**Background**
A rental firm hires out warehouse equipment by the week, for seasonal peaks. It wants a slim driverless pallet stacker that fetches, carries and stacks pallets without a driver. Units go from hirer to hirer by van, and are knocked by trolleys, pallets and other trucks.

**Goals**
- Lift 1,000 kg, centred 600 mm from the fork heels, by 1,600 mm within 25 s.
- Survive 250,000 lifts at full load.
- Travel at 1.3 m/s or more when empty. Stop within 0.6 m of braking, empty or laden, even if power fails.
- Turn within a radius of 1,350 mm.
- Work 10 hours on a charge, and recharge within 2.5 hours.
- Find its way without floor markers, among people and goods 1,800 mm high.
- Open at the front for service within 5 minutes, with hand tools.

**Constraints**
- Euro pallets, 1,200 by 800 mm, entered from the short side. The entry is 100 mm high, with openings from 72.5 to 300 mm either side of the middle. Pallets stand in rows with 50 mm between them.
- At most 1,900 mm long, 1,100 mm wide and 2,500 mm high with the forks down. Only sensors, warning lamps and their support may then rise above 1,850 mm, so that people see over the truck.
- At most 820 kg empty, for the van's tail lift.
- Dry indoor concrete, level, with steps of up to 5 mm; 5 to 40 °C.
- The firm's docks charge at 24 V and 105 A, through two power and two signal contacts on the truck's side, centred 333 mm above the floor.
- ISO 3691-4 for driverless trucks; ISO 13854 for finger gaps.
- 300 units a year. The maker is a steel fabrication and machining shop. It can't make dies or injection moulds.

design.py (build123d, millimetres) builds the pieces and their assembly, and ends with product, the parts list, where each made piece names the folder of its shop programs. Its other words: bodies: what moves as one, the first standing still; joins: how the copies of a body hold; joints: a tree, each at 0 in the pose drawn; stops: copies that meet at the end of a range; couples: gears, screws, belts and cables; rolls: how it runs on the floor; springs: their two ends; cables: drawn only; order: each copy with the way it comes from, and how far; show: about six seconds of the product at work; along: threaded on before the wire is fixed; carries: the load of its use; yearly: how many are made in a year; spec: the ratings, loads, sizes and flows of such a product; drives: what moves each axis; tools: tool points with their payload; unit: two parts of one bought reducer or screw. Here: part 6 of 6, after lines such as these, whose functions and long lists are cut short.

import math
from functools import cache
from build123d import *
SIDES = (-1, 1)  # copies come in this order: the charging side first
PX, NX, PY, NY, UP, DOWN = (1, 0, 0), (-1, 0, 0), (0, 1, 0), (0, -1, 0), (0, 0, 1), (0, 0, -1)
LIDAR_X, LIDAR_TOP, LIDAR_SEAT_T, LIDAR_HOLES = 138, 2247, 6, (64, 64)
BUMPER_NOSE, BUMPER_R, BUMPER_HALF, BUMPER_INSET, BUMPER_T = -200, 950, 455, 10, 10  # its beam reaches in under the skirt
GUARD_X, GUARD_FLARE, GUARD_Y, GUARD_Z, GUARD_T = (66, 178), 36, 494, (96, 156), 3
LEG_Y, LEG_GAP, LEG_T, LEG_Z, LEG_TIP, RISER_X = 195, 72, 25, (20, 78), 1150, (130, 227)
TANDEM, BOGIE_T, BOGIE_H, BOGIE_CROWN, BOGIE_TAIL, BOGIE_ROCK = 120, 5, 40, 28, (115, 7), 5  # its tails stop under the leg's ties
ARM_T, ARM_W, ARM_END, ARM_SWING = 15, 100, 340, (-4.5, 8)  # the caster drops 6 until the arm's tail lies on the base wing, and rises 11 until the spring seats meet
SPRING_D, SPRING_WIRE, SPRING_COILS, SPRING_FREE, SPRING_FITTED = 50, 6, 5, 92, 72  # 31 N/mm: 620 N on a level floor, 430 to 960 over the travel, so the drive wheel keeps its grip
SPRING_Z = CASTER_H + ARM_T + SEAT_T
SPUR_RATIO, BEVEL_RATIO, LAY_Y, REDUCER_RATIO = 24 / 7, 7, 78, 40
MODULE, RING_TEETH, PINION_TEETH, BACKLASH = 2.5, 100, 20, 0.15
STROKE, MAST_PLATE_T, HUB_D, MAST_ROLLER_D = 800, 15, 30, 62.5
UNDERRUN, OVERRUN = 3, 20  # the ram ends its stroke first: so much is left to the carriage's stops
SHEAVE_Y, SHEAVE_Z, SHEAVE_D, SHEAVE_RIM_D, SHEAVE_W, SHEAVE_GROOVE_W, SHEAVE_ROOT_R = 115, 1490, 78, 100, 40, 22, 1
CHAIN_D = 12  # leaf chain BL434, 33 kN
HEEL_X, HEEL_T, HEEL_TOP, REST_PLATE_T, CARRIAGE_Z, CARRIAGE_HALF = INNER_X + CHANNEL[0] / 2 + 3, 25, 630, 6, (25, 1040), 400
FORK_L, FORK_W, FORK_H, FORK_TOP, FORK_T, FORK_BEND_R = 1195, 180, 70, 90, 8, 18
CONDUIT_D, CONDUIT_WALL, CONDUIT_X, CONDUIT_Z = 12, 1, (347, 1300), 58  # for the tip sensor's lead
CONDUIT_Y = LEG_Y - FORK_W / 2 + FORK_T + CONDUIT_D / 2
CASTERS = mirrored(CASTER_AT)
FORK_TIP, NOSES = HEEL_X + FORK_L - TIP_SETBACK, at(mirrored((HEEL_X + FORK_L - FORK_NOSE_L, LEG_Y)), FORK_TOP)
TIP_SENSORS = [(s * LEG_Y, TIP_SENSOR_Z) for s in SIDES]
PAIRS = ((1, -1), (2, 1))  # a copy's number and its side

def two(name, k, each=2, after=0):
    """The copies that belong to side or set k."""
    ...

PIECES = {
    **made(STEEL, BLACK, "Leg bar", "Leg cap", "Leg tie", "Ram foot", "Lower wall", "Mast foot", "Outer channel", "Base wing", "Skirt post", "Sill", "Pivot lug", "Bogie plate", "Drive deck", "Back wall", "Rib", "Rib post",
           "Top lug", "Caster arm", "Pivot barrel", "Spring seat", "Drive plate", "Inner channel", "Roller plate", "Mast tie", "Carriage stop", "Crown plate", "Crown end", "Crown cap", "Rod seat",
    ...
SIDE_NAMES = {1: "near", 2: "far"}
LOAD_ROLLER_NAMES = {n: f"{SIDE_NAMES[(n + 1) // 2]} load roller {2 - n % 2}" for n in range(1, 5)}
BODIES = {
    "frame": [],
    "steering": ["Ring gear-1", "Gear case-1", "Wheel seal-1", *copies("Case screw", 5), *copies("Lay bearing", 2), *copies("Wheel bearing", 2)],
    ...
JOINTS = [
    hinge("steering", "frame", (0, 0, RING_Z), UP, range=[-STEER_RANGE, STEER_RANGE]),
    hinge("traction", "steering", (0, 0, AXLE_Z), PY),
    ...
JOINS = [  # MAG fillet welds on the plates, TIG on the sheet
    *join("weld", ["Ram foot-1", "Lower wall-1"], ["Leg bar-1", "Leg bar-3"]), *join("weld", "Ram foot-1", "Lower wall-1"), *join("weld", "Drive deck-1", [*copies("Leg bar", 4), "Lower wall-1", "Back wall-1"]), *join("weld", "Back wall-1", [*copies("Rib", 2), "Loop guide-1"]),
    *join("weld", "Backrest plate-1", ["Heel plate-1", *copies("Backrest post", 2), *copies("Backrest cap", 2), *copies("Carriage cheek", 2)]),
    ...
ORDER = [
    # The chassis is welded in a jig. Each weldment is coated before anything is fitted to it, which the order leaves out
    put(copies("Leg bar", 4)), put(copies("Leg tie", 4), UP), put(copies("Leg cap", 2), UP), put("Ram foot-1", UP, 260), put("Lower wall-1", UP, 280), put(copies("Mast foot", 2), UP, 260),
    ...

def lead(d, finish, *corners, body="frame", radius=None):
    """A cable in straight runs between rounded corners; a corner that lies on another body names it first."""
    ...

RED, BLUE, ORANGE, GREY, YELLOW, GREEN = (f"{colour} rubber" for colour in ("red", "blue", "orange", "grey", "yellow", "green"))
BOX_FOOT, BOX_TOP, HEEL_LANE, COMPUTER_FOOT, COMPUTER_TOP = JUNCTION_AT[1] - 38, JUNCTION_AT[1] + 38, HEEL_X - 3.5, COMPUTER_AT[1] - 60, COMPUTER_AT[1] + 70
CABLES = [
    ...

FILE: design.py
    *(lead(4, GREY, (FORK_TIP - 42, y, z), (FORK_TIP - 85, y, z), (CONDUIT_X[1] + 25, s * CONDUIT_Y, CONDUIT_Z), (HEEL_LANE, s * CONDUIT_Y, CONDUIT_Z), *more, body="carriage")
      for s, (y, z), more in zip(SIDES, TIP_SENSORS, ([(HEEL_LANE, -CONDUIT_Y, 160), (HEEL_LANE - 5, -135, 200), (HEEL_LANE - 5, -135, BOX_FOOT)],
                                                      [(HEEL_LANE, CONDUIT_Y, 215), (HEEL_LANE, -60, 215), (HEEL_LANE - 5, -127, 215), (HEEL_LANE - 5, -127, BOX_FOOT)]))),
]

SHEAVE_TURN = round(math.degrees(2 * STROKE / (SHEAVE_D + CHAIN_D)))
product = {
    "name": "Slim driverless pallet stacker",
    "yearly": 300,
    "pieces": PIECES,
    "bodies": BODIES,
    "joins": JOINS,
    "joints": JOINTS,
    "stops": [{"joint": "mast", "at": 0, "between": ["Ram rod-1", "Ram barrel-1"]}, {"joint": "mast", "at": STROKE, "between": ["Ram rod-1", "Ram barrel-1"]},
              {"joint": "carriage", "at": -UNDERRUN, "between": ["Carriage cheek-1", "Carriage stop-1"]}, {"joint": "carriage", "at": STROKE + OVERRUN, "between": ["Carriage cheek-1", "Crown plate-2"]},
              *({"joint": f"{side} caster arm", "at": angle, "between": pair} for k, side in SIDE_NAMES.items()
                for angle, pair in zip(ARM_SWING, ([f"Caster arm-{k}", f"Base wing-{k}"], [f"Spring seat-{k}", f"Spring seat-{k + 2}"]))),
              *({"joint": f"{side} bogie", "at": -s * BOGIE_ROCK, "between": [f"Bogie plate-{2 * k}", tie]} for k, side in SIDE_NAMES.items() for s, tie in zip(SIDES, two("Leg tie", k)))],
    "couples": [{"follows": "carriage", "drive": "mast", "ratio": 1, "cable": True},
                {"follows": "lay shaft", "drive": "traction", "ratio": BEVEL_RATIO, "between": ["Lay shaft-1", "Wheel shaft-1"], "unit": True},
                {"follows": "traction rotor", "drive": "lay shaft", "ratio": -SPUR_RATIO, "between": ["Input pinion-1", "Lay shaft-1"], "unit": True},
                {"follows": "steering pinion", "drive": "steering", "ratio": -RING_TEETH / PINION_TEETH, "between": ["Steering pinion-1", "Ring gear-1"]},
                {"follows": "steering rotor", "drive": "steering pinion", "ratio": REDUCER_RATIO, "between": ["Steering rotor-1", "Steering output-1"], "unit": True},
                {"follows": "encoder pinion", "drive": "steering", "ratio": -RING_TEETH / PINION_TEETH, "between": ["Encoder pinion-1", "Ring gear-1"]}],
    "springs": [{"copy": f"Caster spring-{k}", "from": [f"{side} caster arm", [*CASTERS[k - 1], SPRING_Z]], "to": ["frame", [*CASTERS[k - 1], SPRING_Z + SPRING_FITTED]]} for k, side in SIDE_NAMES.items()],
    "rolls": {"along": list(PX), "driven_by": "traction",
              "wheels": [["traction", "Drive tyre-1"], *([name, f"Load tyre-{n}"] for n, name in LOAD_ROLLER_NAMES.items()), *([f"{side} caster wheel", f"Caster wheel-{k}"] for k, side in SIDE_NAMES.items())]},
    # Traction: 4.8 Nm x 24 x 0.92; its brake gives 10 Nm x 24, which slows the empty truck at 2.8 m/s2 (it would tip at 4.0). Steering: 1.27 Nm x 200, held by its drive to the reducer's 30 Nm, 60 at the peak
    # Mast: the rated load is 118 bar on the 50 bore, and 131 with the losses in rollers, chains, seals and line (137 cold). The relief valve cracks at 152 and passes all at 160, which takes 1.9 kW;
    # less 3 bar in the line and 3% in the seals, the rod then gives 28.3 and 29.9 kN. Its "brake" is the pack's check valve and shut lowering valve
    "drives": [{"joint": "traction", "by": ["Traction motor-1", "Traction rotor-1"], "rated": 105, "peak": 300, "speed": 750, "brake": True, "with": "steering"},
               {"joint": "steering", "by": ["Steering motor-1", "Steering rotor-1"], "rated": 150, "peak": 300, "speed": 60},
               {"joint": "mast", "by": ["Ram barrel-1", "Ram rod-1"], "rated": 28000, "peak": 29500, "speed": 50, "brake": True}],
    "tools": [{"on": "Fork-1", "at": [HEEL_X + HEEL_T + 600, 0, FORK_TOP], "payload_kg": 1000}],
    "carries": [{"on": ["Fork-1", "Fork-2"], "newtons": 9810}],
    "cables": CABLES,
    "order": ORDER,
    "show": [{"move": {"traction": 300}, "seconds": 1.2}, {"move": {"mast": STROKE, "near sheave": -SHEAVE_TURN, "far sheave": SHEAVE_TURN}, "seconds": 2}, {"move": {"traction": 0}, "seconds": 1}, {"light": True, "move": {"steering": 90}, "seconds": 0.8},
             {"move": {"steering": 0, "mast": 0, "near sheave": 0, "far sheave": 0}, "seconds": 1.5}],
    "spec": {"size": [HEEL_X + FORK_L - BUMPER_NOSE, 2 * GUARD_Y, LIDAR_TOP], "grams": 680000, "volts": 24, "run_hours": 10,
             "loads": [{"on": f"Fork-{k}", "newtons": 4905, "way": list(DOWN), "at": [HEEL_X + HEEL_T + 600, s * LEG_Y, FORK_TOP]} for k, s in PAIRS]},
}
